Subject: Small SCARA robot for our catalogue

We sell bench automation by catalogue to technical colleges, laboratories and small assembly shops. They ask for a four-axis SCARA robot arm that picks, places and pushes small parts together. Few of them employ a robot technician. We expect to sell 200 a year.

The reach is 400 mm. The usual load is 1 kg and the most is 3 kg, at reduced acceleration. The tool must press parts home with 100 N, travel 130 mm vertically and repeat within ±0.05 mm. We need 300°/s at both arm joints, 700 mm/s on the lift and 1,500°/s on the tool's rotation. At full reach the arm must sweep 160°, and the tool must also come within 160 mm of the first axis.

The robot bolts with M8 screws to our 100 mm high pedestal. Its top is 220 x 125 mm and we drill it to suit. Flexible lines aside, the arm must stay under 450 mm above that top, behind our guard panels. One person lifts it into place, so 15 kg at most. Our grippers clamp on a 16 mm h7 shank, 25 mm long, with a 10 mm passage through it for vacuum. They also need a five-wire cable and two 4 mm air tubes at the outer arm.

Our cabinet has four servo drives for 220 V motors, 500 W in all, with a 24 V supply and a stop circuit. Earthing must satisfy IEC 60204-1. When the power goes, the load must stay up. After an emergency stop, someone must be able to free the tool by hand. Routine upkeep must not lose the zero positions. The rooms are clean and dry.

Without the cabinet, the robot should cost us no more than €3,000 to build. We are machine builders with a small machining and fitting shop. We cut no gear or belt teeth, and there is money for only one expensive production tool.

## Design

**What 100 N and 3 kg mean at 400 mm**

1. **Load cases.** Pressing at full reach puts 100 N × 0.4 m = 40 N m of tilt on the shoulder and 100 × 0.18 = 18 N m on the elbow. The lift holds 3 kg plus a 0.4 kg shaft, 33 N. I estimate the outer arm at 5.4 kg, centred 0.3 m out. The stretched inertia is then 3 × 0.4² + 5.4 × 0.3² + about 0.1 = 1.1 kg m².

2. **Links of 220 and 180 mm.** With the elbow folded to 141°, the tool comes to √(220² + 180² − 2 × 220 × 180 × cos 39°) = 139 mm from the first axis.

**One shaft that lifts and turns**

3. **Lift only the tool.** A column that raises the whole arm would hold about 10 kg, 100 N, all the time. Lifting only the shaft and its load takes 33 N.

4. **A combined ball screw spline, 16 mm with 16 mm lead.** A separate screw beside a spline shaft needs a second shaft and a bridge that takes the push off-centre. The combined shaft is also the grippers' 16 h7 shank, bored 11 mm. Its nuts stack on one axis. Tool end, collar, buffer, nut stack with its own buffer, travel and upper collar add up to 30 + 12 + 3 + 101.5 + 152 + 7.5 = 306 mm. At the upper buffer its top stands 397 mm above the pedestal, under a roof of about 407. There the bore would end inside the closed cover, so a nipple is glued in it and carries a swivelling sleeve for a 12 mm vacuum hose. The two add 2 + 36 mm, which makes 435, and rise through a 24 mm opening in the tower's roof.

5. **Lift drive.** A 100 W motor drives the screw nut by a 36:48 belt. That gives 0.32 × 48/36 × 2π/0.016 = 168 N, about 130 N after losses. At 800 mm/s the nut turns at 3,000 rpm and the motor at 4,000, of 5,000 allowed. Turning the tool at full speed adds up to 400 rpm, because the nut must follow the shaft. This motor has the brake.

6. **Turn drive.** One 10:1 belt stage from an 18-tooth pulley needs 180 teeth, a 172 mm wheel in an 86 mm wide arm. Two stages, 18:60 and 16:48, fit. They give 300 rpm, or 1,800°/s, and about 2.6 N m. Pressing with 100 N asks 100 × 0.016/2π = 0.25 N m.

**Arm joints without backlash**

7. **Strain wave units, 50:1.** A planetary gearbox with 5 arc minutes of play would leave 0.58 mm at the tool, against ±0.05 allowed. At 3,000 rpm these units turn at 360°/s, and their own crossed roller bearings carry the arm. The shoulder has a size 20 unit and 200 W. Its 38 N m peak accelerates 1.1 kg m² at 35 rad/s², so full speed takes 0.18 s. The elbow has a size 17 unit and 100 W, with a 22.5 N m peak. The four motors total 500 W.

8. **Elbow motor on top.** Hung under the inner arm, its 70 mm length would sweep over the work. Above the elbow it shares one cover with the other two.

**A narrow foot and a light arm**

9. **Iron base.** The foot is 199 x 110 mm with bolts on 182 x 94. With the arm sideways, 40 N m over 94 mm pulls 426 N, or 213 N a bolt. Grey iron is about half as stiff again as aluminium and cheaper, so the cost aim and the narrow foot both choose it. The weight falls where it doesn't move. A welded box would need jigs and would distort round the reducer's seat.

10. **Inner arm from 30 mm plate.** It is 288 x 68 mm and pocketed from below. Where the pocket meets the second cap's opening, the two 10 x 30 walls alone take 32.8 N m at 11 MPa. A casting would cost another pattern for a simple shape.

11. **Cast outer chassis, plastic cover.** The chassis needs a trough, rails and a raised motor seat, which would be mostly chips from a block. The cover carries no drive load, so it can be ABS. It gets the one expensive tool: it is about 236 mm deep and 86 wide, and a formed sheet would thin in the tower.

12. **Stops.** Two sleeved posts meet the inner arm at ±92°, past the ±90° working limit. A sleeved pin stops the elbow at 142°. The lift's buffers lie 1 mm past each end of its 150 mm stroke.

**Lines across two turning joints**

13. **An outside conduit.** The motor shafts fill the reducers' centres, so the lines can't pass there. A 22 mm conduit arches from the base to a point 3 mm from the elbow axis, where the elbow twists it but hardly pulls it. It holds three motor cables, a signal trunk, an earth wire, the user's cable and two air tubes.

14. **Zeros and release.** A cell in the base backs up the encoders, and a capacitor in the outer arm bridges an unplugged trunk. A button on the roof frees the brake from a 24 V line that no stop cuts.

**Making 200 a year**

- Base (grey iron) and chassis (A356): sand cast with 1.1° and 1.5° of draft and 2 mm of stock on the main machined faces, then milled and painted.
- Inner arm, nut housing, idler bracket: milled 6061.
- Motor adapters, caps, spacer: turned 6061. The large pulleys come from ready-toothed bar, as the shop cuts no teeth.
- Idler shaft, collars and hose nipple: turned C45. Hose sleeve: turned PA6. Stop posts: turned 42CrMo4, toughened.
- Plates, sheet brackets and end washers: laser-cut DC01, 2 to 4 mm, with 2 mm inside bends.
- Cover: moulded ABS V0, with leaning sides and slides for the screw holes.
- Sleeves and buffers: cut from urethane tube.
- Two circuit boards: FR4, etched and assembled.
- Bought: motors, reducers, shaft with nuts, belts, small pulleys, 698 bearings, conduit and connectors.

**Assembly and service**

1. Drop the shoulder unit into the base, push its motor up from below and screw the stack together.
2. Fit posts, earth bar, socket bracket and inner arm.
3. On the bench, build the elbow drive into the chassis, then the spline nut, the idler, and the shaft with its housing, hose nipple and sleeve.
4. Lower each belt motor inward of its place into its slack belt, slide it back and tension it with jack screws.
5. Screw the outer arm on from below, then fit the top bracket, harness and base plates.
6. Lower the cover, plug in through the roof's window and close it with the top plate.

For service, four screws free the top plate. With its plugs and the vacuum hose drawn and the six side screws out, the cover lifts off.

**Check against the brief**

- Reach 400 mm: met, 220 + 180.
- Load 3 kg: the drives carry it, with 33 N of the lift's 130 N; endurance to be tested.
- Press 100 N: the lift gives 130 N; bearings and deflection to be tested.
- Travel 130 mm: met, 150.
- Repeatability ±0.05 mm: to be tested.
- Speeds: met, 360°/s, 800 mm/s and 1,800°/s against 300, 700 and 1,500.
- Sweep 160°: met, 180°. Near limit 160 mm: met, 139.
- Pedestal 220 x 125 mm: met, 199 x 110, with four 9 mm holes for the M8 screws. The tip goes 60 mm below the foot, so the robot needs that pedestal.
- Height 450 mm: met, 435 at the hose sleeve with the lift at its upper buffer, about 407 elsewhere. The conduit arches to about 427 with the arm straight and rises as the shoulder turns; its sweep is to be tested.
- Mass 15 kg: estimated at 12 kg, though a sum of the pieces comes nearer 13; to be weighed.
- Shank, cable and air: met, with 30 mm free (the spline's three grooves run along it), a five-pin socket and two M5 ports fed by 4 mm tubes.
- Vacuum passage 10 mm: met, 11 mm through the shaft and 10 mm through the nipple and sleeve. The sleeve's tightness and the hose's wear in the roof's opening are to be tested.
- 220 V, 500 W: met, 200 + 3 × 100 W.
- Load stays up: missed. The brake holds the screw nut, but the turn axis has none. The load asks 0.085 N m of it, against an estimated 0.2 N m of drag. Drag can fall with wear and shaking, so before release the turn motor needs a spring-applied brake too, freed by the same button. That makes the motor 30 mm longer, so the roof behind the tower and the top bracket must rise as much, to keep the harness plug clear of it, and the lines that end there must be laid anew. The model doesn't yet have this brake, nor the raised roof and bracket.
- Release by hand: the button frees the brake while the cabinet's 24 V is live; the force that the hand then needs is to be tested. A hanging load can drop at that moment, so a label by the button must say to hold it first; the model has none yet.
- Zeros kept: to be tested; the capacitor should last about 100 minutes.
- Earthing: to be tested. The outer arm's motors have earth cores of 0.3 mm²; whether these bear a fault until the cabinet's fuses blow must first be worked out to IEC 60204-1.
- €3,000: not costed; quotes and shop hours must be added up before release. The iron base, combined shaft, toothed bar and flat sheet parts serve it.

Known weak spots: a full-speed crash into a shoulder post can overload the reducer's bearing, which must then be checked. A lift crash into the upper stop slips the lower collar, which must be set again. Both stay open: the posts need more give or a longer lever, worked out against the bearing's rating, and the lower collar needs a snap ring below it, like the one above the upper collar.

design.py (build123d, millimetres) builds the pieces and their assembly, and ends with product, the parts list, where each made piece names the folder of its shop programs. Its other words: bodies: what moves as one, the first standing still; joins: how the copies of a body hold; joints: a tree, each at 0 in the pose drawn; stops: copies that meet at the end of a range; couples: gears, screws, belts and cables; cables: drawn only; order: each copy with the way it comes from, and how far; show: about six seconds of the product at work; stands: false if it is held, hung or bolted down; mounted: what a wall, door or bench holds; carries: the load of its use; yearly: how many are made in a year; spec: the ratings, loads, sizes and flows of such a product; turn: leaves its place by turning; drives: what moves each axis; tools: tool points with their payload; unit: two parts of one bought reducer or screw. Part 1 of 4:

FILE: design.py
"""Four-axis SCARA robot, 400 mm reach. Heights ending in _Z are above the table.
Base and inner arm pieces have their origin on the shoulder axis, the outer arm's on the tool axis, with x toward the elbow."""

import functools
import math
from types import SimpleNamespace as Sizes

from build123d import *


# ---------------------------------------------------------------- axes
INNER_LINK, OUTER_LINK = 220, 180
REACH = INNER_LINK + OUTER_LINK
SHOULDER_SWING, ELBOW_SWING, TOOL_TURN = 90, 141, 360  # the shoulder has what its two stop posts leave it
STROKE, RAISE, OVERTRAVEL = 150, 52, 1  # the shaft stands RAISE below the top of its stroke; a buffer lies OVERTRAVEL past each end
STOCK = 2  # machining stock on castings
LEAD_IN, EDGE_BREAK, CAST_BREAK = 0.5, 0.3, 0.5  # chamfers at the mouth of a seat, on an edge, and where a milled face meets a cast one
PLAY = 0.04  # comes off a spigot's diameter
SHEET, BEND_R = 3, 2

# thread: pitch, clearance hole
THREADS = {3: (0.5, 3.4), 4: (0.7, 4.5), 5: (0.8, 5.5), 12: (1.75, 13.5)}
CAP_HEADS = {3: (5.5, 2.5), 4: (7, 3), 5: (8.5, 4)}  # ISO 4762: head, key
BUTTON_HEADS = {3: (5.7, 1.65, 2), 4: (7.6, 2.2, 2.5)}  # ISO 7380: head, height, key
SUNK_HEAD = 6.72  # ISO 10642 M3
WASHER_T, LOCK_T = 0.8, 0.9  # ISO 7089 and DIN 127 B, M4
PIN_D, PIN_TIGHT, PIN_SLIP = 3, 0.03, 0.1  # dowels and spring pins; a pressed dowel's hole is that much under it, a slip hole over
CORD = 1.5  # O-rings
GROOVE_W, GROOVE_DEPTH = 2, 1.2

# ---------------------------------------------------------------- servo motors
MOTOR_200 = Sizes(frame=60, corner=78, flange=8, pcd=70, screws=(45, 135, 225, 315), pilot=50, pilot_h=3, shaft=14, shaft_l=30, end_m=5,
                  key=5, key_l=20, key_depth=3, stator=57, encoder=18, brake=0, core=30)
MOTOR_100 = Sizes(frame=40, corner=54, flange=4, pcd=46, screws=(45, 225), pilot=30, pilot_h=2.5, shaft=8, shaft_l=25, end_m=3,
                  key=2, key_l=20, key_depth=1.2, stator=52, encoder=18, brake=0, core=20)
MOTOR_BRAKE = Sizes(**{**vars(MOTOR_100), "brake": 30})
MOTOR_PLUG = 8  # how far the lead plugs stand off a motor's side

# ---------------------------------------------------------------- flat strain wave units, sizes 20 and 17, with their adapters
RATIO, RING_SCREWS, OUTPUT_SCREWS = 50, 12, 8
SHOULDER = Sizes(motor=MOTOR_200, d=70, ring=24, h=30, spline=8, teeth_d=50.8, pcd=64, out_d=48, out_pcd=34, out_m=5, eye=21, wave_h=6,
                 ledge=8, bore=54, adapter=9, hub=22, seal=35, washer=20, face_ring=56, spigot_ring=51, eye_ring=24)
ELBOW = Sizes(motor=MOTOR_100, d=62, ring=21, h=27, spline=7, teeth_d=43.2, pcd=56, out_d=40, out_pcd=27, out_m=4, eye=15, wave_h=5,
              ledge=7, bore=44, adapter=11, hub=15, seal=26, washer=13, face_ring=47, spigot_ring=41, eye_ring=18)
SEAL_W = 7
SHOULDER_Z, ELBOW_Z = 101, 169  # the units' mounting faces
ADAPTER_HALF, ADAPTER_R = 34.5, 24  # the shoulder adapter is squared off to enter the base
SHOULDER_ADAPTER_R = MOTOR_200.corner / 2 + 0.5
OUTPUT_PILOT = 2
RING_PIN_ANGLE, RING_PIN_L = 180 / RING_SCREWS, 16  # a dowel through the ledge clocks the unit and the adapter
OUTPUT_PIN_ANGLE, OUTPUT_PIN_L, OUTPUT_PIN_OUT = 180 / OUTPUT_SCREWS, 12, 5.5  # a dowel in the inner arm clocks each output

# ---------------------------------------------------------------- base
BASE_H, BASE_DRAFT = 120, 1.1
BASE_PLAN = (-42, 149, 45, 36, 25)  # front, rear, half width, front and rear radius, at the foot
FOOT_PLAN, FOOT_T = (-44.5, 154.5, 55, 8, 8), 8
FOOT_HOLES = [(x, y) for x in (-36, 146) for y in (-47, 47)]  # for M8 table bolts with ISO 7089 washers
FOOT_BOLT, FOOT_SPOT, DOWEL_D, DOWEL_DEPTH = 9, 17, 6, 6.5
FOOT_PAD = 15  # stock at each table bolt, spot-faced flush with the foot
FOOT_DOWELS = [(-38.5, 36), (149, 33)]  # 6 H7 table dowels
BASE_ROOM, BASE_ROOF = (-37.5, 140, 38, 28, 16), 6
BLOCK_REAR = 55  # the solid block that holds the reducer and the stop posts
ADAPTER_GAP = 0.8
GLAND_X, GLAND_BOSS, GLAND_Z, GLAND_UNDER_Z = 126, 31.5, 121.5, 112
POST_HOLES = [(44, -27), (44, 27)]  # posts set here meet the arm's flanks at 92 degrees
FULL_SWING_HOLE = (60, 0)  # one post set here instead meets them at 134 degrees, for a user who opens the controller's limit to 132
EARTH_AT = (58, 13)  # x, z of the installer's earth screw on the near wall
EARTH_FACE, EARTH_SPOT = 43.2, 9.5
PAD_Y, PAD_W = -32, 14  # two milled pads inside the near wall
EARTH_BAR = Sizes(x=85, z=40, l=58, side=8, screws=48, thread=8.5, ways=6, pitch=6.5, way=3.5, floor=1)
FERRULE = Sizes(tube=1.4, l=8, collar=3.3, collar_l=6)  # DIN 46228-4, 0.75 mm2
SOCKET_BRACKET = Sizes(x=93, z=78, t=2, w=32, corner=3, screws=16, thread=7, heel=7, flange=9, h=26, socket=16)  # holds the harness's socket in the base
BOTTOM_PLAN, BOTTOM_T, BOTTOM_RECESS = (-40, 144, 47, 38, 22), 3, 3.2
BOTTOM_SCREWS = [(x, y) for x in (5, 75, 115) for y in (-42, 42)]
REAR_X, REAR_Z = 144.5, 60  # the rear plate's seat and middle
REAR_PLATE, REAR_WINDOW = (55, 98, 7.5), (36, 86, 7)  # width, height, corner
REAR_SCREWS = [(y, z) for y in (-22.5, 22.5) for z in (-41, 41)]
USER_AT, POWER_AT, SIGNAL_AT = (0, 32), (0, -3), (0, -30)  # on the rear plate
REAR_AIR = [(-9, 18), (9, 18)]
HATCH_Y, HATCH_X, HATCH_Z = 41.5, 85, 60  # battery cover on the far wall
HATCH, HATCH_WINDOW = (86, 90, 7), (70, 74, 7)
HATCH_SCREWS = [(x, z) for x in (-38, 38) for z in (-39, 39)]
PLATE_GAP, WINDOW_DEPTH, WALL_THREADS = 0.5, 9, {3: 6, 4: 9}

# ---------------------------------------------------------------- boards and cell
BOARD_T, STANDOFF_L, STANDOFF_D = 1.6, 8, 4.2
BATTERY_BOARD, BATTERY_BOARD_UP = (62, 40), 14
TERMINAL_BOARD, TERMINAL_BOARD_Z = (42, 52), 285
BOARD_MARGIN, BOARD_CORNER, BOARD_HOLE, PLUG_H = 4, 2, 3.2, 8
BATTERY_PLUGS = {"controller": (0, -13), "trunk": (0, 13), "shoulder": (-19, 0), "cell": (21, 0), "spare cell": (12, 0)}
TERMINAL_PLUGS = {"button": (-6, 22), "cell": (6, 22), "trunk": (0, 14.5), "lift": (-11, 7.5), "brake": (-11, 0.5), "turn": (-11, -6.5), "elbow": (-11, -13.5)}
CELL_D, CELL_L, CELL_DOWN, CLIP_REACH, CLIP_LOOP = 14.5, 50, 17, 13, 13.5

# ---------------------------------------------------------------- inner arm
ARM_Z, ARM_T, ARM_W, ARM_EDGE = 129, 30, 68, 1.5
ARM_TOP_Z = ARM_Z + ARM_T
CAP_D, CAP_T = 47, 1.5
CAP_BORE, CAP_SPIGOT, CAP_LAND, CAP_RING = 44, 5.5, 1.5, 41
CAP_XS, CAP_RECESS = (0, -72), CAP_D + 0.3
BOLT_FLOOR_Z = 143  # under the first cap
ARM_POCKETS, ARM_POCKET_W, ARM_SKIN = [(-102, -42), (-164, -112)], 48, 14
RECESS_D, RECESS_Z = 63.4, 144  # takes the elbow unit
ELBOW_SINK_D, ELBOW_SINK = 8, 4.5
ELBOW_STOP_R = 42

# ---------------------------------------------------------------- stops: urethane sleeves, glued on steel pins
SHOULDER_STOP, ELBOW_STOP = Sizes(sleeve=18, l=16, pin=12), Sizes(sleeve=14, l=9, pin=8)
GLUE_GAP, ELBOW_PIN_DEPTH, PUNCH_HOLE = 0.1, 19, 5  # the elbow's pin is driven out from below
POST_COLLAR, POST_M, POST_STUD, POST_RELIEF, POST_NECK = 7, 12, 18, 3, 9.4
POST_THREAD = POST_STUD + 3
KEY_AF, KEY_DEPTH, KEY_PILOT, KEY_PILOT_DEPTH = 6, 6, 6.1, 8

# ---------------------------------------------------------------- ball screw spline 16 x 16
SHAFT_D, SHAFT_BORE, LEAD = 16, 11, 16
TOOL_END = 30  # 16 h7 tool end, free below the collar
LOWER_COLLAR = Sizes(d=30, h=12, m=4, screw_x=11.5, seat_y=5, sink=7.5, slit=1.5)
UPPER_COLLAR = Sizes(d=48, h=7.5, rim=5, flat=20, recess=17.8, m=3, screw_x=12, screw_z=3, seat_y=14, notch_x=8.5, thread=22, slit=1.5)
SNAP_RING = Sizes(wire=1.6, gap=3.5, groove=14.4, groove_r=0.9, down=2.4)  # DIN 7993 A16, so far down from the shaft's end
HOSE_NIPPLE = Sizes(bore=10, spigot=12, foot=SHAFT_D - 0.2, foot_h=2, d=13, l=16, groove=12.2, groove_z=(8, 10))  # on the shaft's top
HOSE_SLEEVE = Sizes(d=18, body=16, l=36, ridge=12.6, neck=12, barb=13.2, barbs=(20, 24, 28, 32))  # for a 12 x 16 vacuum hose
HOSE_OPENING = 24  # in the tower's roof
BUFFER = Sizes(sleeve=28, l=3, pin=SHAFT_D + 0.1)  # urethane, on the lower collar
DROP_BUFFER = Sizes(sleeve=52, l=4, pin=41.9)  # urethane, on the screw nut's fixed flange; it gives 1.6 mm of the 2 that it stands above the nut
NUT_D, NUT_FLANGE, NUT_FLANGE_T, NUT_PCD = 52, 68, 5, 60  # rotary nuts
NUT_END, NUT_TAIL, NUT_END_PCD, NUT_END_SCREWS = 36, 32, 27, 6
SPLINE_NUT = Sizes(z=136, l=50, ring=(22, 40), ends=(NUT_TAIL, NUT_END))
SCREW_NUT = Sizes(z=192, l=43.5, ring=(19, 41.5), ends=(NUT_END, NUT_TAIL))
NUT_BOLTS, NUT_SHORT_BOLTS = (90, 150, 210, 270), (30, 330)
LIFT_STOPS = (RAISE - STROKE - OVERTRAVEL, RAISE + OVERTRAVEL)
TIP_Z = SPLINE_NUT.z - LIFT_STOPS[1] - BUFFER.l - LOWER_COLLAR.h - TOOL_END
NUT_FLANGE_Z = SCREW_NUT.z + SCREW_NUT.ring[1]
SHAFT_L = NUT_FLANGE_Z + DROP_BUFFER.l - LIFT_STOPS[0] + UPPER_COLLAR.h - TIP_Z  # leaves the upper stop room to give under the tower's roof
HOUSING_Z = SPLINE_NUT.z + SPLINE_NUT.ring[1]
NUT_SEAT_Z = HOUSING_Z - NUT_FLANGE_T
HOUSING_TOP_Z = NUT_FLANGE_Z - NUT_FLANGE_T
HOUSING_WINDOW, HOUSING_WINDOW_Z, HOUSING_EAR_Z = 49, 211, 220

# ---------------------------------------------------------------- belt drives, 3GT
PITCH, BELT_BACK, BELT_LAND = 3, 0.8, 0.38
BELT_TOOTH = [(0.35, 1.15), (0.65, 0.94), (0.88, 0.55), (1, 0)]  # half a tooth: along the belt, depth
GAP_R, GAP_DEPTH, GAP_FLANK, TOOTH_R = 0.9, 1.25, 9, 0.3  # the 3GT groove of every pulley: round bottom, depth, flank angle, rounded tips
NUT_TEETH, LIFT_TEETH, PINION_TEETH, WHEEL_TEETH, TURN_TEETH = 48, 36, 16, 60, 18
LIFT_BELT = Sizes(big=NUT_TEETH, small=LIFT_TEETH, teeth=81, w=9, z=204, centres=58.2)
LONG_BELT = Sizes(big=NUT_TEETH, small=PINION_TEETH, teeth=94, w=15, z=187.7, centres=91.7)
SHORT_BELT = Sizes(big=WHEEL_TEETH, small=TURN_TEETH, teeth=71, w=9, z=172.2, centres=43.3)
LIFT_X, IDLER_X = LIFT_BELT.centres, LONG_BELT.centres
TURN_X = IDLER_X + SHORT_BELT.centres
LIFT_PULLEY = Sizes(belt=LIFT_BELT, flange=39, hub=26, keyed=True)
PINION = Sizes(belt=LONG_BELT, flange=18, hub=17, keyed=False)
TURN_PULLEY = Sizes(belt=SHORT_BELT, flange=20, hub=17, keyed=True)
PULLEY_FLANGE_T, PULLEY_HUB_L, PULLEY_NOSE = 1.2, 7, 1  # a motor pulley's nose is chamfered, to enter its belt's loop
PULLEY_SIDE, OPEN_SIDE = 0.65, 1.1  # from a belt's edge to a flange, and to the end of the full teeth where there is none
SCREW_FLANGE, WHEEL_FLANGE = Sizes(belt=LIFT_BELT, d=49, seat=41), Sizes(belt=SHORT_BELT, d=60, seat=50)  # each carries its belt until the motor is in
RIM_FLANGE_T, RIM_FLARE, STAKE_W, STAKE_H = 0.8, 8, 0.4, 0.5
WEB_T, WEB_BORE, WEB_BOSS = 2.5, 18, 39
SPLINE_WEB_Z, SCREW_WEB_Z = SPLINE_NUT.z + SPLINE_NUT.l + WEB_T, SCREW_NUT.z - WEB_T
# where the teeth begin and end, from the web's outer face; the two pulleys nest
SPLINE_TEETH = [SPLINE_WEB_Z - LONG_BELT.z + side * (LONG_BELT.w / 2 + OPEN_SIDE + LEAD_IN) for side in (-1, 1)]
SCREW_TEETH = [LIFT_BELT.z - SCREW_WEB_Z + edge for edge in (-LIFT_BELT.w / 2 - PULLEY_SIDE, LIFT_BELT.w / 2 + OPEN_SIDE + LEAD_IN)]
WHEEL_Z, WHEEL_W = SHORT_BELT.z - SHORT_BELT.w / 2 - PULLEY_SIDE, PULLEY_SIDE + SHORT_BELT.w + OPEN_SIDE + LEAD_IN
WHEEL_HUB, WHEEL_HUB_L, WHEEL_DISH, WHEEL_DISH_DEPTH = 17, 9, 46, 6
IDLER_D, IDLER_COLLAR, HUB_PIN_L = 8, 10.5, 16
IDLER_SEAT, IDLER_SLIP = 8.005, 7.98  # k5 under the bearings, f7 under the pulleys
BEARING_D, BEARING_W, BEARING_ZS = 19, 6, (207.5, 239.5)  # 698
IDLER_Z, IDLER_TOP_Z = WHEEL_Z - WHEEL_HUB_L, BEARING_ZS[1] + BEARING_W
BRACKET_L, BRACKET_HALF, BRACKET_FOOT, BRACKET_TOWER = 24, 38.5, 18, 20
BRACKET_ARCH, BRACKET_ARCH_Z, BRACKET_LIP = 14, 205, 16
BRACKET_SCREW_X, BRACKET_SLOT, KEEPER_Y = 5, 5.2, 13
BRACKET_JACK_Z, BRACKET_JACK_L, BRACKET_JACK_CLEAR = 199, 50, 28  # two jack screws through the lift motor's pedestal push the bracket back
PLATE_L, PLATE_HALF, PLATE_T, PLATE_SCREW_XS = 40, 39, 4, (-13, 10)  # motor plates
SLIDE, FIT_SLIDE, IDLER_SLIDE = 1.5, 4, 2  # travel to tension a belt; a motor's and the idler's travel inward, which slackens it for fitting
TAB_X, TAB_Y, TAB_W, TAB_H, JACK_H, JACK_GAP = 26.5, 26.5, 9, 17, 9.5, 4.8
PLATE_BORE = MOTOR_100.pilot + 0.3
EAR_X = LIFT_X - TAB_X - JACK_GAP

# ---------------------------------------------------------------- outer arm chassis
SKIRT_Z, DECK_Z, RAIL_Z, PEDESTAL_Z = 171, 177, 191, 217
CHASSIS_PLAN, PEDESTAL_HALF = (-36.5, 214.5, 40, 40, 26), 39  # milled all round to fit in the cover
CHASSIS_DRAFT, OUTLINE_STOCK, OUTLINE_Z = 1.5, 2.6, 169
TROUGH_FRONT, TROUGH_HALF, RAIL_Y, PEDESTAL = 12, 29, 34, (36, 77)
BELLY_Z = 161
BELLY = [(0, 24), (30, 36), (104, 36), (139, 19), (160, 19)]  # half outline; its neck meets the elbow stop at 142 degrees
SNOUT = [(21, 140), (21.5, 149), (36.2, 165), (36.4, SKIRT_Z)]  # radius and height of the boss round the shaft
SUMP_R, SUMP_L, SUMP_Z, KEEL_ZS = 13, 7, 153, (148, 155)  # the sump is narrow, to clear the inner arm while the elbow's stop gives
ELBOW_BOSS_D, ELBOW_BOSS_Z = 68, 160.5
WHEEL_ROOM, WHEEL_FLOOR_Z, HUB_ROOM = (31, 12.5), 164.5, 20
COVER_SCREW_XS, COVER_SCREW_Z, CHASSIS_HALF = (23, 103, 183), 187, CHASSIS_PLAN[2]
TOOL_HOLES = [(x, y) for x in (38, 56) for y in (-24, 24)]  # M4 for the user's hose clips

# ---------------------------------------------------------------- cover and top bracket
COVER_WALL, COVER_HALF, COVER_LEAN, NOSE_X = 2.5, 43, 0.019, 3
COVER_REAR, REAR_LEAN, COVER_CORNER, COVER_EDGE = 219, 0.053, 24, 4
ROOF_Z, STEP_Z, STEP_XS = 322, 342, (67, 84)
TOWER_REAR, TOWER_LEAN, TOWER_CORNER = 32, 0.055, 24
TOWER_TOP = [(-40, 406), (0, 405), (36, 397.5)]
BLISTER_X, BLISTER_HALF, BLISTER_Z = 222, 17, 211
TOP_PLATE = (122.5, 203, 27, 5, 12)  # lies in the roof's window and comes off with the conduit
FITTING_X = 183
ROOF_SCREWS = [(x, y) for x in (127, 197) for y in (-20.5, 20.5)]
TOP_USER, TOP_BUTTON, TOP_AIR = (146, 0), (156, -16.5), [(134, -10), (134, 10)]
TOP_Z = ROOF_Z - COVER_WALL  # upper face of the top bracket
TOP_XS, TOP_NEAR, LEG_XS, LEG_Y, LEG_TOE = (117, 205), -34, (159, 202), 26.5, 39
TOP_WINDOW = [(132, -10, 8), (144, -14, 12), (178, -8, 18), (FITTING_X, 0, 18), (140, 7, 12), (132, 9, 8)]  # finger and thumb reach the harness plug through it
APRON_X, APRON_HALF, APRON_Z, HARNESS_Y, HARNESS_Z = 113, 18, 270, -3, 285  # the bracket's front, bent down for the harness socket
LEG_SCREWS = [(167, 35), (193, 35)]
LEG_EARTH = (180, 215)  # x, z

# ---------------------------------------------------------------- conduit and panel parts
CONDUIT_D, FITTING_M, FITTING_H, FITTING_SOCKET, FITTING_BORE, FITTING_THREAD = 22, 25, 30, 12, 17, 10
LANE_R, LANE_D, TRUNK_D, EARTH_LANE, EARTH_D, INSERT_H = 5.5, 4, 5, (7, -30), 2, 8  # six lines round the trunk, and the earth wire
CONDUIT_ARCH, CONDUIT_HEADINGS = [(91, 249), (-40, 389), (-126, 416), (-197, 391)], [120, 147, 180, 222]  # x, z; degrees from +x
SMALL_SOCKET = Sizes(m=12, front=9.5, flange=15, flange_t=2, back=6.5, inside=9.6, nut=14, pins=[(5.4, 5)], pin=0.9)
LARGE_SOCKET = Sizes(m=20, flange=24, flange_t=1.5, back=10, inside=16, deep=9, nut=23, pins=[(12, 10), (5.5, 4)], pin=1.3)
HARNESS_PLUG = Sizes(d=18, sleeve=31, l=41, latch=-3, latch_l=2.5, barb=0.5, keys=(-60, 60))  # push-pull; its sizes run from the panel's face
CRIMP = Sizes(w=19, h=8.6, shroud=7, back=10, front=7, plug=15, wall=0.8, arm=0.9, barb=0.7)  # nylon housings, 12 ways at 3 mm
PLUG_L, BOOT_L, BOOT_D, SOLDER_CUP = 31, 10, 6.5, 3.5
PORT_M, PORT_AF, PORT_H, PORT_BACK = 8, 11, 5, 13
BUTTON_M, BUTTON_BACK = 12, 23

UP, DOWN = (Align.CENTER, Align.CENTER, Align.MIN), (Align.CENTER, Align.CENTER, Align.MAX)


# ================================================================ sketches and hole shapes
def polar(r, degrees):
    return r * math.cos(math.radians(degrees)), r * math.sin(math.radians(degrees))


def bolt_circle(d, angles):
    """Points on a circle: at the given angles, or so many evenly spaced."""
    return [polar(d / 2, a) for a in (angles if isinstance(angles, tuple) else [360 * k / angles for k in range(angles)])]


def hull(circles, z=0, inset=0):
    """The face that wraps the circles (x, y, r), given anticlockwise."""
    normals = [math.degrees(math.atan2(b[1] - a[1], b[0] - a[0]) - math.acos((a[2] - b[2]) / math.dist(a[:2], b[:2])))
               for a, b in zip(circles, circles[1:] + circles[:1])]
    rim = lambda c, angle: Vector(c[0], c[1], z) + Vector(*polar(c[2] - inset, angle))
    edges = []
    for k, circle in enumerate(circles):
        start, end = normals[k - 1], normals[k]
        edges.append(Edge.make_three_point_arc(rim(circle, start), rim(circle, start + (end - start) % 360 / 2), rim(circle, end)))
        edges.append(Edge.make_line(rim(circle, end), rim(circles[(k + 1) % len(circles)], end)))
    return Face(Wire(edges))


def corners(front, rear, half, front_r, rear_r):
    """Corner circles of a plan that is symmetric about x."""
    end = lambda x, r, way: [(x, 0, r)] if r == half else [(x, way * (r - half), r), (x, way * (half - r), r)]
    return end(front + front_r, front_r, -1) + end(rear - rear_r, rear_r, 1)


def panel(width, height, r):
    return corners(-width / 2, width / 2, height / 2, r, r)


def drafted(circles, z0, z1, draft):
    """A prism of that outline at z0, which narrows toward z1."""
    return Solid.make_loft([hull(circles, z0).outer_wire(), hull(circles, z1, abs(z1 - z0) * math.tan(math.radians(draft))).outer_wire()], ruled=True)


def section(points):
    """A half section (r, z), to revolve about z."""
    return Face(Wire.make_polygon([(r, 0, z) for r, z in points]))


def seat(d, depth, lead=LEAD_IN):
    """A flat-bottomed bore from z = 0 down, with its lead-in."""
    return Solid.revolve(section([(0, 0), (d / 2 + lead, 0), (d / 2, -lead), (d / 2, -depth), (0, -depth)]), 360, Axis.Z)


def drill_depth(m, thread):
    return thread + 1.5 * THREADS[m][0] + 0.1


def core_d(m):
    return round(m - THREADS[m][0] - 0.01, 1)


def tapped(m, thread):
    """A blind tapped hole from z = 0 down, with the tap drill's run-on and point."""
    core, deep = core_d(m) / 2, drill_depth(m, thread)
    return Solid.revolve(section([(0, 0), (m / 2, 0), (m / 2, -thread), (core, -thread), (core, -deep), (0, -deep - 0.6 * core)]), 360, Axis.Z)


def clear(m):
    return THREADS[m][1] / 2


def ring_pin(joint, turned=0):
    return polar(joint.pcd / 2, RING_PIN_ANGLE - turned)


def output_pin(joint):
    return polar(joint.out_pcd / 2, OUTPUT_PIN_ANGLE)


def at(points, z=0, down=False):
    """Places at those points; their z points up, or down."""
    return [Location((x, y, z), (180 * down, 0, 0)) for x, y in points]


def level(shape, z):
    return shape.edges().filter_by(lambda e: abs(e.bounding_box().min.Z - z) < 0.01 and abs(e.bounding_box().max.Z - z) < 0.01)


def blended(boss, z, r, up=False):
    """What hangs below z, or stands above it, with a fillet at its root."""
    with BuildPart() as root:
        add(boss)
        with Locations((0, 0, z)):
            Box(2 * REACH, REACH, 10, align=DOWN if up else UP)
        fillet(level(root, z).filter_by(lambda e: e.length < REACH), r)
        split(bisect_by=Plane.XY.offset(z), keep=Keep.TOP if up else Keep.BOTTOM)
    return root.part


REAR_FACE = Plane((REAR_X, 0, REAR_Z), x_dir=(0, 1, 0), z_dir=(1, 0, 0))
HATCH_FACE = Plane((HATCH_X, HATCH_Y, HATCH_Z), x_dir=(-1, 0, 0), z_dir=(0, 1, 0))
EARTH_SEAT = Plane((EARTH_AT[0], -EARTH_FACE, EARTH_AT[1]), x_dir=(1, 0, 0), z_dir=(0, -1, 0))
EARTH_PAD, SOCKET_PAD = [Plane((piece.x, PAD_Y, piece.z), x_dir=(-1, 0, 0), z_dir=(0, 1, 0)) for piece in (EARTH_BAR, SOCKET_BRACKET)]
EARTH_BAR_SCREWS, SOCKET_SCREWS = [(side * EARTH_BAR.screws / 2, 0) for side in (-1, 1)], [(0, side * SOCKET_BRACKET.screws / 2) for side in (-1, 1)]
PADS = [(EARTH_PAD, EARTH_BAR_SCREWS, EARTH_BAR.thread), (SOCKET_PAD, SOCKET_SCREWS, SOCKET_BRACKET.thread)]
APRON_FACE = Plane((APRON_X, HARNESS_Y, HARNESS_Z), x_dir=(0, 1, 0), z_dir=(1, 0, 0))
LEG_FACE = Plane((sum(LEG_XS) / 2, LEG_Y, TERMINAL_BOARD_Z), x_dir=(1, 0, 0), z_dir=(0, -1, 0))
ADAPTER_PLAN = panel(2 * ADAPTER_HALF, 2 * ADAPTER_HALF, ADAPTER_R)
LEDGE_Z = SHOULDER_Z - SHOULDER.ledge
STOP_HOLES, STOP_PAD, STOP_PAD_Z = [*POST_HOLES, FULL_SWING_HOLE], SHOULDER_STOP.sleeve + 1, BASE_H - 0.5


def board_holes(size):
    return [(i * (size[0] / 2 - BOARD_MARGIN), j * (size[1] / 2 - BOARD_MARGIN)) for i in (-1, 1) for j in (-1, 1)]


# ================================================================ base
@functools.cache
def base_room():
    """The hollow, less the reducer's block, the lumps under the middle stop hole and the conduit, and the two pads."""
    roof_z, block_z = BASE_H - BASE_ROOF, LEDGE_Z - STOCK
    with BuildPart() as room:
        add(drafted(corners(*BASE_ROOM), 0, roof_z, BASE_DRAFT))
        add(drafted([(x, y, r + 0.04) for x, y, r in corners(*BASE_ROOM)], -STOCK, 0, BASE_DRAFT))
        add(drafted(corners(-60, BLOCK_REAR, 60, 5, 5), roof_z + 1, block_z, 3), mode=Mode.SUBTRACT)
        fillet(level(room, roof_z) + level(room, block_z), 3)
        for lump, under in (([(BLOCK_REAR - 12, 0, 12), (*FULL_SWING_HOLE, 12)], block_z + 1), ([(GLAND_X, 0, 18), (GLAND_X + 15, 0, 18)], GLAND_UNDER_Z)):
            add(blended(drafted(lump, roof_z + 1, under, 3), roof_z, 2), mode=Mode.SUBTRACT)
        for pad, screws, _ in PADS:
            add(pad * drafted([(*p, PAD_W / 2) for p in screws], STOCK, -8, -10), mode=Mode.SUBTRACT)
        fillet(room.faces().filter_by(lambda face: face.inner_wires()).sort_by(Axis.Y)[0].inner_wires().edges(), 2.5)
    return room.part


@functools.cache
def base_block():
    """The casting's outside, with stock under the foot, in the reducer's seat and on the bosses."""
    with BuildPart() as casting:
        add(drafted(corners(*FOOT_PLAN), -STOCK, FOOT_T, BASE_DRAFT))
        add(drafted(corners(*BASE_PLAN), FOOT_T, BASE_H, BASE_DRAFT))
        fillet(level(casting, BASE_H), 3)
        fillet(casting.faces().filter_by(Plane.XY).sort_by(Axis.Z)[1].inner_wires()[0].edges(), 2)
        boss = Cone(GLAND_BOSS / 2, GLAND_BOSS / 2 - 0.5, GLAND_Z - BASE_H + STOCK, align=UP, mode=Mode.PRIVATE)
        add(blended(Pos(GLAND_X, 0, BASE_H) * boss, BASE_H, 2, up=True))
        with Locations(*at(STOP_HOLES, BASE_H)):
            Cone(STOP_PAD / 2 - 0.2, STOP_PAD / 2 - 0.5, STOP_PAD_Z + STOCK - BASE_H, align=UP)
        with Locations(*at(FOOT_HOLES, FOOT_T)):
            Cone(FOOT_PAD / 2, FOOT_PAD / 2 - 0.3, STOCK, align=UP)
        with BuildPart(mode=Mode.SUBTRACT) as seat_core:
            with Locations((0, 0, SHOULDER_Z + STOCK)):
                Cone(SHOULDER.d / 2 - STOCK - 0.6, SHOULDER.d / 2 - STOCK, BASE_H - SHOULDER_Z - STOCK, align=UP)
            fillet(level(seat_core, SHOULDER_Z + STOCK), 3)
    return casting.part


def make_base():
    with BuildPart() as base:
        add(base_block())
        add(base_room(), mode=Mode.SUBTRACT)
        split(bisect_by=Plane.XY)
        split(bisect_by=Plane.XY.offset(GLAND_Z), keep=Keep.BOTTOM)
        chamfer(base.faces().sort_by(Axis.Z)[0].outer_wire().edges(), CAST_BREAK)
        chamfer(level(base, GLAND_Z), EDGE_BREAK)
        # reducer seat, ledge and the adapter's face
        with Locations((0, 0, BASE_H)):
            add(seat(SHOULDER.d, BASE_H - SHOULDER_Z), mode=Mode.SUBTRACT)
        extrude(hull(ADAPTER_PLAN, 0, -ADAPTER_GAP), amount=LEDGE_Z, mode=Mode.SUBTRACT)
        with Locations(*at([(0, 0)], LEDGE_Z, down=True)):
            add(seat(SHOULDER.bore, 2 * SHOULDER.ledge), mode=Mode.SUBTRACT)
        with Locations(*at(bolt_circle(SHOULDER.pcd, RING_SCREWS), SHOULDER_Z)):
            Cylinder(clear(3), SHOULDER.ledge, align=DOWN, mode=Mode.SUBTRACT)
        with Locations((*ring_pin(SHOULDER), SHOULDER_Z)):  # H7: iron bears no more than the m6 dowel's own oversize
            Cylinder(PIN_D / 2, SHOULDER.ledge, align=DOWN, mode=Mode.SUBTRACT)
        # stop posts, and the conduit fitting's M25 x 1.5
        with Locations(*at(STOP_HOLES, STOP_PAD_Z)):
            Cylinder(STOP_PAD / 2, STOCK, align=UP, mode=Mode.SUBTRACT)
            add(tapped(POST_M, POST_THREAD), mode=Mode.SUBTRACT)
        with Locations((GLAND_X, 0, GLAND_Z)):
            Cylinder(FITTING_M / 2, GLAND_Z - GLAND_UNDER_Z, align=DOWN, mode=Mode.SUBTRACT)
        # table face
        with Locations(*at(FOOT_HOLES, FOOT_T)):
            Cylinder(FOOT_SPOT / 2, FOOT_T, align=UP, mode=Mode.SUBTRACT)
            CounterSinkHole(FOOT_BOLT / 2, FOOT_BOLT / 2 + CAST_BREAK, FOOT_T, counter_sink_angle=118)
        with Locations(*FOOT_DOWELS):
            Cylinder(DOWEL_D / 2, DOWEL_DEPTH, align=UP, mode=Mode.SUBTRACT)
        extrude(hull(corners(*BOTTOM_PLAN), 0, -PLATE_GAP), amount=BOTTOM_RECESS, mode=Mode.SUBTRACT)
        with Locations(*at(BOTTOM_SCREWS, BOTTOM_RECESS, down=True)):
            add(tapped(3, WALL_THREADS[3]), mode=Mode.SUBTRACT)
        # seats and windows of the rear plate and the battery cover
        for face, plate, window, screws, m in ((REAR_FACE, REAR_PLATE, REAR_WINDOW, REAR_SCREWS, 4), (HATCH_FACE, HATCH, HATCH_WINDOW, HATCH_SCREWS, 3)):
            extrude(face * hull(panel(*plate), 0, -PLATE_GAP), amount=5, mode=Mode.SUBTRACT)
            chamfer(base.edges(Select.NEW).filter_by(lambda e: min(face.to_local_coords(e @ t).Z for t in (0, 1)) > EDGE_BREAK), EDGE_BREAK)
            extrude(face * hull(panel(*window)), amount=-WINDOW_DEPTH, mode=Mode.SUBTRACT)
            with Locations(*[face.location * Pos(*p) for p in screws]):
                add(tapped(m, WALL_THREADS[m]), mode=Mode.SUBTRACT)
        with Locations(EARTH_SEAT):
            Cylinder(EARTH_SPOT / 2, 5, align=UP, mode=Mode.SUBTRACT)
            Cylinder(2, WALL_THREADS[4], align=DOWN, mode=Mode.SUBTRACT)
        # seats of the earth bar and the socket bracket, reached through the battery cover's window
        for pad, screws, depth in PADS:
            extrude(pad * hull([(*p, PAD_W / 2 + 2) for p in screws]), amount=2 * STOCK, mode=Mode.SUBTRACT)
            with Locations(*[pad.location * Pos(*p) for p in screws]):
                add(tapped(4, depth), mode=Mode.SUBTRACT)
    return base.part


def make_bottom_plate():
    with BuildPart() as plate:
        extrude(hull(corners(*BOTTOM_PLAN)), amount=BOTTOM_T)
        with Locations(*at(BOTTOM_SCREWS, 0, down=True)):
            CounterSinkHole(clear(3), SUNK_HEAD / 2, counter_sink_angle=90)
    return plate.part


def rear_plate_holes():
    return [(USER_AT, SMALL_SOCKET.m + 0.2), (POWER_AT, LARGE_SOCKET.m + 0.2), (SIGNAL_AT, LARGE_SOCKET.m + 0.2),
            *[(p, PORT_M + 0.2) for p in REAR_AIR], *[(p, 2 * clear(4)) for p in REAR_SCREWS]]


def make_rear_plate():
    with BuildPart() as plate:
        extrude(hull(panel(*REAR_PLATE)), amount=SHEET)
        for point, d in rear_plate_holes():
            with Locations(point):
                Hole(d / 2)
    return plate.part


HATCH_STANDOFFS = [(x, y + BATTERY_BOARD_UP) for x, y in board_holes(BATTERY_BOARD)]
CLIP_AT = (0, -CELL_DOWN - CLIP_REACH)


def make_battery_cover():
    with BuildPart() as plate:
        extrude(hull(panel(*HATCH)), amount=SHEET)
        for points, r in ((HATCH_SCREWS, clear(3)), (HATCH_STANDOFFS, STANDOFF_D / 2), ([CLIP_AT], 1.5)):
            with Locations(*points):
                Hole(r)
    return plate.part


SOCKET_FACE = Plane((SOCKET_BRACKET.flange, 0, SOCKET_BRACKET.socket), x_dir=(0, -1, 0), z_dir=(-1, 0, 0))
CRIMP_EARS = CRIMP.w + 2 * (1 + CRIMP.arm)
CRIMP_CUTOUT = (CRIMP_EARS + 0.3, CRIMP.h + 0.3)


def make_socket_bracket():
    """An angle whose flange takes the snap-in socket, with the plug's latch toward the battery cover."""
    bracket, middle = SOCKET_BRACKET, SOCKET_BRACKET.t / 2
    with BuildPart() as angle:
        extrude(Plane.XZ * bent_strip([(-bracket.heel, middle), (bracket.flange + middle, middle), (bracket.flange + middle, bracket.h)], bracket.t), amount=bracket.w / 2, both=True)
        fillet(angle.edges().filter_by(Axis.Z).group_by(Axis.X)[0] + angle.edges().filter_by(Axis.X).group_by(Axis.Z)[-1], bracket.corner)
        with Locations(*SOCKET_SCREWS):
            Cylinder(clear(4), bracket.t, align=UP, mode=Mode.SUBTRACT)
        with Locations(SOCKET_FACE):
            Box(*CRIMP_CUTOUT, bracket.t, align=DOWN, mode=Mode.SUBTRACT)
    return angle.part


def board(size):
    with BuildPart() as laminate:
        extrude(hull(panel(*size, BOARD_CORNER)), amount=BOARD_T)
        with Locations(*board_holes(size)):
            Hole(BOARD_HOLE / 2)
    return laminate.part


def make_battery_board():
    return board(BATTERY_BOARD)


def make_terminal_board():
    return board(TERMINAL_BOARD)


# ================================================================ motor adapters and end washers
def spigot_h(joint):
    return joint.ledge - 0.5


def adapter_outside(joint, r):
    """From the motor's face at z = 0 up to the spigot's end."""
    top, spigot = joint.adapter + spigot_h(joint), (joint.bore - PLAY) / 2
    groove = joint.adapter + GROOVE_W
    return [(r - LEAD_IN, 0), (r, LEAD_IN), (r, joint.adapter), (spigot, joint.adapter), (spigot, groove), (spigot - GROOVE_DEPTH, groove),
            (spigot - GROOVE_DEPTH, groove + GROOVE_W), (spigot, groove + GROOVE_W), (spigot, top - 1), (spigot - LEAD_IN, top)]


def adapter_inside(joint):
    """From the spigot's end down: seal seat, the hub's passage, the motor's pilot."""
    top, seal, eye, pilot, deep = joint.adapter + spigot_h(joint), joint.seal / 2, joint.hub / 2 + 1.5, joint.motor.pilot / 2, joint.motor.pilot_h + 1
    return [(seal + LEAD_IN, top), (seal, top - 1), (seal, top - SEAL_W - 0.5), (eye, top - SEAL_W - 0.5), (eye, deep), (pilot, deep), (pilot, LEAD_IN), (pilot + LEAD_IN, 0)]


def make_shoulder_adapter():
    with BuildPart() as adapter:
        revolve(section(adapter_outside(SHOULDER, SHOULDER_ADAPTER_R) + adapter_inside(SHOULDER)), Axis.Z)
        extrude(hull(ADAPTER_PLAN), amount=30, mode=Mode.INTERSECT)
        with Locations(*bolt_circle(SHOULDER.pcd, RING_SCREWS)):
            Cylinder(1.5, SHOULDER.adapter, align=UP, mode=Mode.SUBTRACT)
        with Locations(*bolt_circle(MOTOR_200.pcd, MOTOR_200.screws)):
            Cylinder(2, SHOULDER.adapter, align=UP, mode=Mode.SUBTRACT)
        with Locations(ring_pin(SHOULDER)):
            Cylinder((PIN_D + PIN_SLIP) / 2, SHOULDER.adapter, align=UP, mode=Mode.SUBTRACT)
    return adapter.part


ELBOW_MOTOR_THREAD, PLUGS_TURN = 7.1, 90  # the turn brings the plugs of a motor that stands on its head to the near side


def make_elbow_adapter():
    with BuildPart() as adapter:
        revolve(section(adapter_outside(ELBOW, ELBOW.d / 2) + adapter_inside(ELBOW)), Axis.Z)
        with Locations(*bolt_circle(ELBOW.pcd, RING_SCREWS)):
            Cylinder(1.5, ELBOW.adapter, align=UP, mode=Mode.SUBTRACT)
        with Locations(*at(bolt_circle(MOTOR_100.pcd, MOTOR_100.screws), 0, down=True)):
            add(tapped(4, ELBOW_MOTOR_THREAD), mode=Mode.SUBTRACT)
        with Locations(ring_pin(ELBOW, PLUGS_TURN)):
            Cylinder((PIN_D + PIN_SLIP) / 2, ELBOW.adapter, align=UP, mode=Mode.SUBTRACT)
    return adapter.part


def end_washer(joint):
    with BuildPart() as washer:
        Cylinder(joint.washer / 2, SHEET, align=UP)
        Hole(clear(joint.motor.end_m))
    return washer.part


def make_shoulder_end_washer():
    return end_washer(SHOULDER)


def make_elbow_end_washer():
    return end_washer(ELBOW)


# ================================================================ inner arm
def arm_outline():
    with BuildSketch() as outline:
        with Locations((-INNER_LINK / 2, 0)):
            SlotCenterToCenter(INNER_LINK, ARM_W)
    return outline.face()


def arm_pocket(x0, x1):
    return hull(corners(x0, x1, ARM_POCKET_W / 2, 9, 9))


ELBOW_OUTPUT_Z = ELBOW_Z - ELBOW.h
ELBOW_BOLTS = [(x - INNER_LINK, y) for x, y in bolt_circle(ELBOW.out_pcd, OUTPUT_SCREWS)]
ELBOW_STOP_X = ELBOW_STOP_R - INNER_LINK
ELBOW_PIN_HOLE = ELBOW_STOP.pin - PIN_TIGHT
ELBOW_OUTPUT_PIN, OUTPUT_PIN_DEPTH = (output_pin(ELBOW)[0] - INNER_LINK, -output_pin(ELBOW)[1]), OUTPUT_PIN_L - OUTPUT_PIN_OUT + 0.5


def make_inner_arm():
    with BuildPart() as arm:
        extrude(Pos(0, 0, ARM_Z) * arm_outline(), amount=ARM_T, dir=(0, 0, 1))
        fillet(level(arm, ARM_Z) + level(arm, ARM_TOP_Z), ARM_EDGE)
        for pocket in ARM_POCKETS:
            extrude(Pos(0, 0, ARM_Z) * arm_pocket(*pocket), amount=ARM_T - ARM_SKIN, mode=Mode.SUBTRACT)
        chamfer(arm.faces().sort_by(Axis.Z)[0].inner_wires().edges(), EDGE_BREAK)
        for x in CAP_XS:
            with Locations((x, 0, ARM_TOP_Z)):
                Cylinder(CAP_RECESS / 2, CAP_T, align=DOWN, mode=Mode.SUBTRACT)
            with Locations((x, 0, ARM_TOP_Z - CAP_T)):
                add(seat(CAP_BORE, ARM_TOP_Z - CAP_T - BOLT_FLOOR_Z), mode=Mode.SUBTRACT)
        # shoulder: pilot and bolt circle of the size 20 output
        with Locations(*at([(0, 0)], ARM_Z, down=True)):
            add(seat(SHOULDER.out_d, OUTPUT_PILOT), mode=Mode.SUBTRACT)
        with Locations(*at(bolt_circle(SHOULDER.out_pcd, OUTPUT_SCREWS), ARM_Z)):
            Cylinder(clear(SHOULDER.out_m), BOLT_FLOOR_Z - ARM_Z, align=UP, mode=Mode.SUBTRACT)
        with Locations((*output_pin(SHOULDER), ARM_Z)):
            Cylinder((PIN_D - PIN_TIGHT) / 2, BOLT_FLOOR_Z - ARM_Z, align=UP, mode=Mode.SUBTRACT)
        # elbow: recess, pilot and bolt circle of the size 17 output
        with Locations((-INNER_LINK, 0, ARM_TOP_Z)):
            add(seat(RECESS_D, ARM_TOP_Z - RECESS_Z, EDGE_BREAK), mode=Mode.SUBTRACT)
        with Locations((-INNER_LINK, 0, RECESS_Z)):
            add(seat(ELBOW.out_d, OUTPUT_PILOT), mode=Mode.SUBTRACT)
        with Locations(*at(ELBOW_BOLTS, ARM_Z, down=True)):
            Hole(clear(ELBOW.out_m), ELBOW_OUTPUT_Z - ARM_Z)
            add(seat(ELBOW_SINK_D, ELBOW_SINK, EDGE_BREAK), mode=Mode.SUBTRACT)
        with Locations((*ELBOW_OUTPUT_PIN, ELBOW_OUTPUT_Z)):
            Cylinder((PIN_D - PIN_TIGHT) / 2, OUTPUT_PIN_DEPTH, align=DOWN, mode=Mode.SUBTRACT)
        with Locations((ELBOW_STOP_X, 0, ARM_TOP_Z)):
            add(seat(ELBOW_PIN_HOLE, ELBOW_PIN_DEPTH, EDGE_BREAK), mode=Mode.SUBTRACT)
        with Locations(*at([(ELBOW_STOP_X, 0)], ARM_Z, down=True)):
            add(seat(PUNCH_HOLE, ARM_T - ELBOW_PIN_DEPTH, EDGE_BREAK), mode=Mode.SUBTRACT)
    return arm.part


def cap_outside():
    """From the cap's face at z = 0 down."""
    spigot, groove, end = (CAP_BORE - PLAY) / 2, -CAP_T - CAP_LAND, -CAP_T - CAP_SPIGOT
    return [(CAP_D / 2 - EDGE_BREAK, 0), (CAP_D / 2, -EDGE_BREAK), (CAP_D / 2, -CAP_T), (spigot, -CAP_T), (spigot, groove), (spigot - GROOVE_DEPTH, groove),
            (spigot - GROOVE_DEPTH, groove - GROOVE_W), (spigot, groove - GROOVE_W), (spigot, end + LEAD_IN), (spigot - LEAD_IN, end)]


def make_arm_cap():
    """Its O-ring holds it in the bore; a suction cup draws it out."""
    with BuildPart() as cap:
        revolve(section([(0, 0), *cap_outside(), (0, -CAP_T - CAP_SPIGOT)]), Axis.Z)
    return cap.part


POST_H = POST_COLLAR + SHOULDER_STOP.l


def post_outside():
    """From the top down to the collar's seat at z = 0, and on down the stud."""
    pin, collar, stud, neck = SHOULDER_STOP.pin / 2, SHOULDER_STOP.sleeve / 2, POST_M / 2, POST_NECK / 2
    return [(pin - LEAD_IN, POST_H), (pin, POST_H - LEAD_IN), (pin, POST_COLLAR), (collar, POST_COLLAR), (collar, 0), (neck, 0), (neck, -POST_RELIEF), (stud, -POST_RELIEF),
            (stud, 1 - POST_STUD), (stud - 1, -POST_STUD)]


def key_socket(top):
    """The pilot hole and the hexagon that a key screws a stop in by."""
    with BuildPart() as socket:
        revolve(section([(0, top - KEY_PILOT_DEPTH - 0.3 * KEY_PILOT), (KEY_PILOT / 2, top - KEY_PILOT_DEPTH), (KEY_PILOT / 2, top), (0, top)]), Axis.Z)
        extrude(hexagon(KEY_AF, top), amount=-KEY_DEPTH)
    return socket.part


def make_stop_post():
    with BuildPart() as post:
        revolve(section([(0, POST_H), *post_outside(), (0, -POST_STUD)]), Axis.Z)
        add(key_socket(POST_H), mode=Mode.SUBTRACT)
    return post.part


def stop_sleeve(stop):
    with BuildPart() as sleeve:
        Cylinder(stop.sleeve / 2, stop.l, align=UP)
        Hole((stop.pin + GLUE_GAP) / 2)
    return sleeve.part


def make_shoulder_stop_sleeve():
    return stop_sleeve(SHOULDER_STOP)


def make_elbow_stop_sleeve():
    return stop_sleeve(ELBOW_STOP)


def make_lift_buffer():
    return stop_sleeve(BUFFER)


def make_drop_buffer():
    return stop_sleeve(DROP_BUFFER)


# ================================================================ outer arm chassis
def rail_holes(x, offsets):
    return [(x + dx, y) for dx in offsets for y in (-RAIL_Y, RAIL_Y)]


LIFT_HOLES, TURN_HOLES, IDLER_HOLES = rail_holes(LIFT_X, PLATE_SCREW_XS), rail_holes(TURN_X, PLATE_SCREW_XS), rail_holes(IDLER_X, (-BRACKET_SCREW_X, BRACKET_SCREW_X))
BRACKET_JACKS = [Location((PEDESTAL[0], y, BRACKET_JACK_Z), (0, -90, 0)) for y in (-RAIL_Y, RAIL_Y)]
RAIL_THREAD, NUT_THREAD = 8.5, 9.5
FLANK_X, FLANK_Y = CHASSIS_PLAN[0] + CHASSIS_PLAN[3], CHASSIS_HALF - CHASSIS_PLAN[4]  # a flank runs from the end of the nose's round to the end of the tail's
ADAPTER_SEAT_Z = ELBOW_Z + ELBOW.ledge
NUT_FLOOR_Z = SPLINE_NUT.z + SPLINE_NUT.ring[0] - 0.5
ELBOW_RING_PIN = (OUTER_LINK + ring_pin(ELBOW)[0], -ring_pin(ELBOW)[1])
WHEEL_POCKET = [(IDLER_X - IDLER_SLIDE, 0, WHEEL_ROOM[0] - 0.5), (IDLER_X, 0, WHEEL_ROOM[0]), (TURN_X, 0, WHEEL_ROOM[1]), (IDLER_X, 0, WHEEL_ROOM[0])]
HUB_POCKET = [(IDLER_X - IDLER_SLIDE, 0, HUB_ROOM / 2), (IDLER_X, 0, HUB_ROOM / 2)]


def cover_screw_places(y):
    return [Location((x, side * y, COVER_SCREW_Z), (-90 * side, 0, 0)) for x in COVER_SCREW_XS for side in (-1, 1)]

@functools.cache
def chassis_casting():
    """As cast, parted at the cover's skirt."""
    top, low = PEDESTAL_Z + STOCK, RAIL_Z + STOCK
    with BuildPart() as casting:
        add(drafted([(x, y, r + OUTLINE_STOCK) for x, y, r in corners(*CHASSIS_PLAN)], SKIRT_Z, top, CHASSIS_DRAFT))
        with BuildSketch(Plane.XZ):  # rails, with a pedestal for the lift motor
            Polygon((-50, SKIRT_Z), (230, SKIRT_Z), (230, low), (PEDESTAL[1] + STOCK + 1, low), (PEDESTAL[1] + STOCK, top), (PEDESTAL[0] - STOCK, top),
                    (PEDESTAL[0] - STOCK - 1, low), (-50, low), align=None)
        extrude(amount=COVER_HALF, both=True, mode=Mode.INTERSECT)
        with BuildPart(mode=Mode.SUBTRACT) as trough:
            add(drafted(corners(TROUGH_FRONT, OUTER_LINK + TROUGH_HALF, TROUGH_HALF, 10, TROUGH_HALF), DECK_Z, top + 1, -CHASSIS_DRAFT))
            fillet(level(trough, DECK_Z), 3)
        with BuildPart(mode=Mode.PRIVATE) as belly:
            with BuildSketch(Plane.XY.offset(SKIRT_Z).rotated((180, 0, 0))) as outline:
                Polygon(*[(x, -y) for x, y in BELLY], *BELLY[::-1], align=None)
                fillet(outline.vertices().filter_by_position(Axis.X, BELLY[1][0], BELLY[3][0]), 20)
            extrude(amount=SKIRT_Z - BELLY_Z, taper=5)
            fillet(level(belly, BELLY_Z), 3)
        add(blended(belly.part, SKIRT_Z, 2.5))
        with BuildPart(mode=Mode.PRIVATE) as sump:  # round the idler wheel's hub
            add(drafted([(IDLER_X - SUMP_L, 0, SUMP_R), (IDLER_X, 0, SUMP_R)], BELLY_Z + 1, SUMP_Z, 5))
            fillet(level(sump, SUMP_Z), 3)
        with BuildPart(mode=Mode.PRIVATE) as keel:
            add(drafted([(10, 0, 9), (IDLER_X - 10, 0, 7)], BELLY_Z + 1, KEEL_ZS[0], 10))
            split(bisect_by=Plane((10, 0, KEEL_ZS[0]), z_dir=(KEEL_ZS[0] - KEEL_ZS[1], 0, IDLER_X - SUMP_L - SUMP_R - 10)))
        add([blended(sump.part, BELLY_Z, 3), blended(keel.part, BELLY_Z, 3)])
        foot = SNOUT[0][1] - STOCK
        snout = revolve(section([(0, foot), (SNOUT[0][0] - 0.1, foot), *SNOUT[1:], (0, SKIRT_Z)]), Axis.Z, mode=Mode.PRIVATE)
        add(blended(snout, SKIRT_Z, 2))
        boss = Cone(ELBOW_BOSS_D / 2 - 0.3, ELBOW_BOSS_D / 2, SKIRT_Z - ELBOW_BOSS_Z + STOCK, align=DOWN, mode=Mode.PRIVATE)
        add(blended(Pos(OUTER_LINK, 0, SKIRT_Z) * boss, SKIRT_Z, 2))
        with Locations((OUTER_LINK, 0, DECK_Z)):  # stock on the adapter's seat
            Cone(TROUGH_HALF + 2, TROUGH_HALF + 1.5, STOCK, align=UP)
        # the seats of the spline nut and the elbow unit are cast small
        for x, d, floor, mouth in ((0, NUT_FLANGE, NUT_SEAT_Z + STOCK, low), (OUTER_LINK, ELBOW.d, ELBOW_Z - STOCK, ELBOW_BOSS_Z - STOCK)):
            with BuildPart(mode=Mode.SUBTRACT) as hollow:
                add(Solid.make_loft([Wire.make_circle(d / 2 - STOCK - 0.03 * abs(mouth - z), Plane((x, 0, z))) for z in (floor, mouth)]))
                fillet(level(hollow, floor), 3)
    return casting.part


def make_chassis():
    with BuildPart() as chassis:
        add(chassis_casting())
        split(bisect_by=Plane.XY.offset(SNOUT[0][1]))
        with BuildPart(mode=Mode.INTERSECT):  # outline, rail tops and pedestal
            extrude(hull(corners(*CHASSIS_PLAN)), amount=RAIL_Z)
            with Locations((PEDESTAL[0], 0, RAIL_Z)):
                Box(PEDESTAL[1] - PEDESTAL[0], 2 * PEDESTAL_HALF, PEDESTAL_Z - RAIL_Z, align=(Align.MIN, Align.CENTER, Align.MIN))
        with BuildPart(mode=Mode.SUBTRACT):  # the outline's lower edge is broken along both flanks, clear of the snout and the elbow boss
            extrude(hull(corners(*CHASSIS_PLAN), SKIRT_Z, -1), amount=CAST_BREAK)
            add(drafted(corners(*CHASSIS_PLAN), SKIRT_Z + CAST_BREAK, SKIRT_Z, 45), mode=Mode.SUBTRACT)
            split(bisect_by=Plane.YZ.offset(FLANK_X))
            Box(2 * REACH, 2 * FLANK_Y, 2 * REACH, mode=Mode.SUBTRACT)
        # seat of the spline nut and the nut housing
        with Locations((0, 0, RAIL_Z)):
            add(seat(NUT_FLANGE, RAIL_Z - NUT_SEAT_Z), mode=Mode.SUBTRACT)
        with Locations((0, 0, NUT_SEAT_Z)):
            add(seat(NUT_D, NUT_SEAT_Z - NUT_FLOOR_Z), mode=Mode.SUBTRACT)
            Hole(NUT_TAIL / 2 + 1)
        chamfer(level(chassis, SNOUT[0][1]), CAST_BREAK)
        with Locations(*at(bolt_circle(NUT_PCD, NUT_BOLTS), NUT_SEAT_Z)):  # these holes run out in the snout's cone
            Cylinder(2, NUT_THREAD, align=DOWN, mode=Mode.SUBTRACT)
            Cylinder(core_d(4) / 2, NUT_SEAT_Z - SNOUT[1][1], align=DOWN, mode=Mode.SUBTRACT)
        with Locations(*BRACKET_JACKS):
            Cylinder(clear(4), BRACKET_JACK_CLEAR, align=DOWN, mode=Mode.SUBTRACT)
            Cylinder(2, PEDESTAL[1] - PEDESTAL[0], align=DOWN, mode=Mode.SUBTRACT)
        # room of the idler wheel and the short belt
        extrude(hull(WHEEL_POCKET, WHEEL_FLOOR_Z), amount=PEDESTAL_Z - WHEEL_FLOOR_Z, mode=Mode.SUBTRACT)
        extrude(hull(HUB_POCKET, IDLER_Z - 1), amount=WHEEL_HUB_L, mode=Mode.SUBTRACT)
        # elbow: the unit's seat below, the adapter's above
        with Locations((OUTER_LINK, 0, ELBOW_BOSS_Z)):
            Cylinder(ELBOW_BOSS_D / 2 + 0.5, 2 * STOCK, align=DOWN, mode=Mode.SUBTRACT)
        chamfer(level(chassis, ELBOW_BOSS_Z).filter_by(GeomType.CIRCLE).sort_by(SortBy.RADIUS)[-1], EDGE_BREAK)
        with Locations(*at([(OUTER_LINK, 0)], ELBOW_BOSS_Z, down=True)):
            add(seat(ELBOW.d, ELBOW_Z - ELBOW_BOSS_Z), mode=Mode.SUBTRACT)
        with Locations((OUTER_LINK, 0, ADAPTER_SEAT_Z)):
            Cylinder(ELBOW.d / 2 + 0.5, RAIL_Z - ADAPTER_SEAT_Z, align=UP, mode=Mode.SUBTRACT)
            add(seat(ELBOW.bore, ELBOW.ledge), mode=Mode.SUBTRACT)
            with Locations(*bolt_circle(ELBOW.pcd, RING_SCREWS)):
                Cylinder(clear(3), ELBOW.ledge, align=DOWN, mode=Mode.SUBTRACT)
        with Locations((*ELBOW_RING_PIN, ELBOW_Z)):
            Cylinder((PIN_D - PIN_TIGHT) / 2, ELBOW.ledge, align=UP, mode=Mode.SUBTRACT)
        with Locations(*at(LIFT_HOLES, PEDESTAL_Z), *at(TURN_HOLES + IDLER_HOLES + LEG_SCREWS, RAIL_Z), *at(TOOL_HOLES, BELLY_Z, down=True)):
            add(tapped(4, RAIL_THREAD), mode=Mode.SUBTRACT)
        with Locations(*at(TOOL_HOLES, BELLY_Z, down=True)):
            add(seat(4, RAIL_THREAD, EDGE_BREAK), mode=Mode.SUBTRACT)
        with Locations(*cover_screw_places(CHASSIS_HALF)):
            Cylinder(2, CHASSIS_HALF - TROUGH_HALF + 1, align=DOWN, mode=Mode.SUBTRACT)
    return chassis.part


# ================================================================ cover
def cover_half(z, inset):
    return COVER_HALF - COVER_LEAN * (z - SKIRT_Z) - inset


def tower_section(z, inset):
    half, rear = cover_half(z, inset), TOWER_REAR - TOWER_LEAN * (z - STEP_Z) - inset
    return hull(corners(NOSE_X - half, rear, half, half, TOWER_CORNER - inset), z).outer_wire()


def hood_section(z, inset):
    half, rear, r = cover_half(z, inset), COVER_REAR - REAR_LEAN * (z - SKIRT_Z) - inset, COVER_CORNER - inset
    return hull(corners(-20, rear, half, 5, r), z).outer_wire()


@functools.cache
def cover_body(inset):
    """The cover's outside, or with an inset the room inside it."""
    low = SKIRT_Z - inset
    with BuildPart() as tower:
        add(Solid.make_loft([tower_section(z, inset) for z in (low, TOWER_TOP[0][1] + 5)], ruled=True))
        with BuildSketch(Plane.XZ):
            with BuildLine():
                crown = [(x, z - inset) for x, z in TOWER_TOP]
                ThreePointArc(*crown)
                Polyline(crown[-1], (60, crown[-1][1]), (60, 0), (-60, 0), (-60, crown[0][1]), crown[0])
            make_face()
        extrude(amount=COVER_HALF + 1, both=True, mode=Mode.INTERSECT)
        fillet(tower.faces().sort_by(Axis.Z)[-1].edges(), 1 if inset else 2.5)
    with BuildPart() as hood:
        add(Solid.make_loft([hood_section(z, inset) for z in (low, STEP_Z + 5)], ruled=True))
        with BuildSketch(Plane.XZ) as side:
            ramp = [(STEP_XS[0] - 0.47 * inset, STEP_Z - inset), (STEP_XS[1] - 0.47 * inset, ROOF_Z - inset)]
            Polygon((NOSE_X, 0), (230, 0), (230, ROOF_Z - inset), *ramp[::-1], (NOSE_X, STEP_Z - inset), align=None)
            fillet(side.vertices().filter_by_position(Axis.X, ramp[0][0], ramp[1][0]), 8)
        extrude(amount=COVER_HALF + 1, both=True, mode=Mode.INTERSECT)
        rim = hood.edges().filter_by(lambda e: e.bounding_box().min.Z > ROOF_Z - inset - 0.1 and not e.is_closed and e.bounding_box().max.X > NOSE_X + 1
                                     and (e.bounding_box().size.X > 0.1 or e.center().X > OUTER_LINK))
        fillet(rim, COVER_EDGE - inset)
    with BuildPart() as blister:
        add(drafted(corners(OUTER_LINK, BLISTER_X - inset, BLISTER_HALF - inset, 8, 8 - inset), low, BLISTER_Z - inset, 1))
        fillet(level(blister, BLISTER_Z - inset), 5 - inset)
    return tower.part + hood.part + blister.part


COVER_SEAT_Y, COVER_SEAT_D, COVER_SCREW_L = cover_half(COVER_SCREW_Z, 0.3), 11, 10


def roof_window():
    return drafted([(x, y, r + PLATE_GAP) for x, y, r in corners(*TOP_PLATE)], TOP_Z, ROOF_Z, 1)
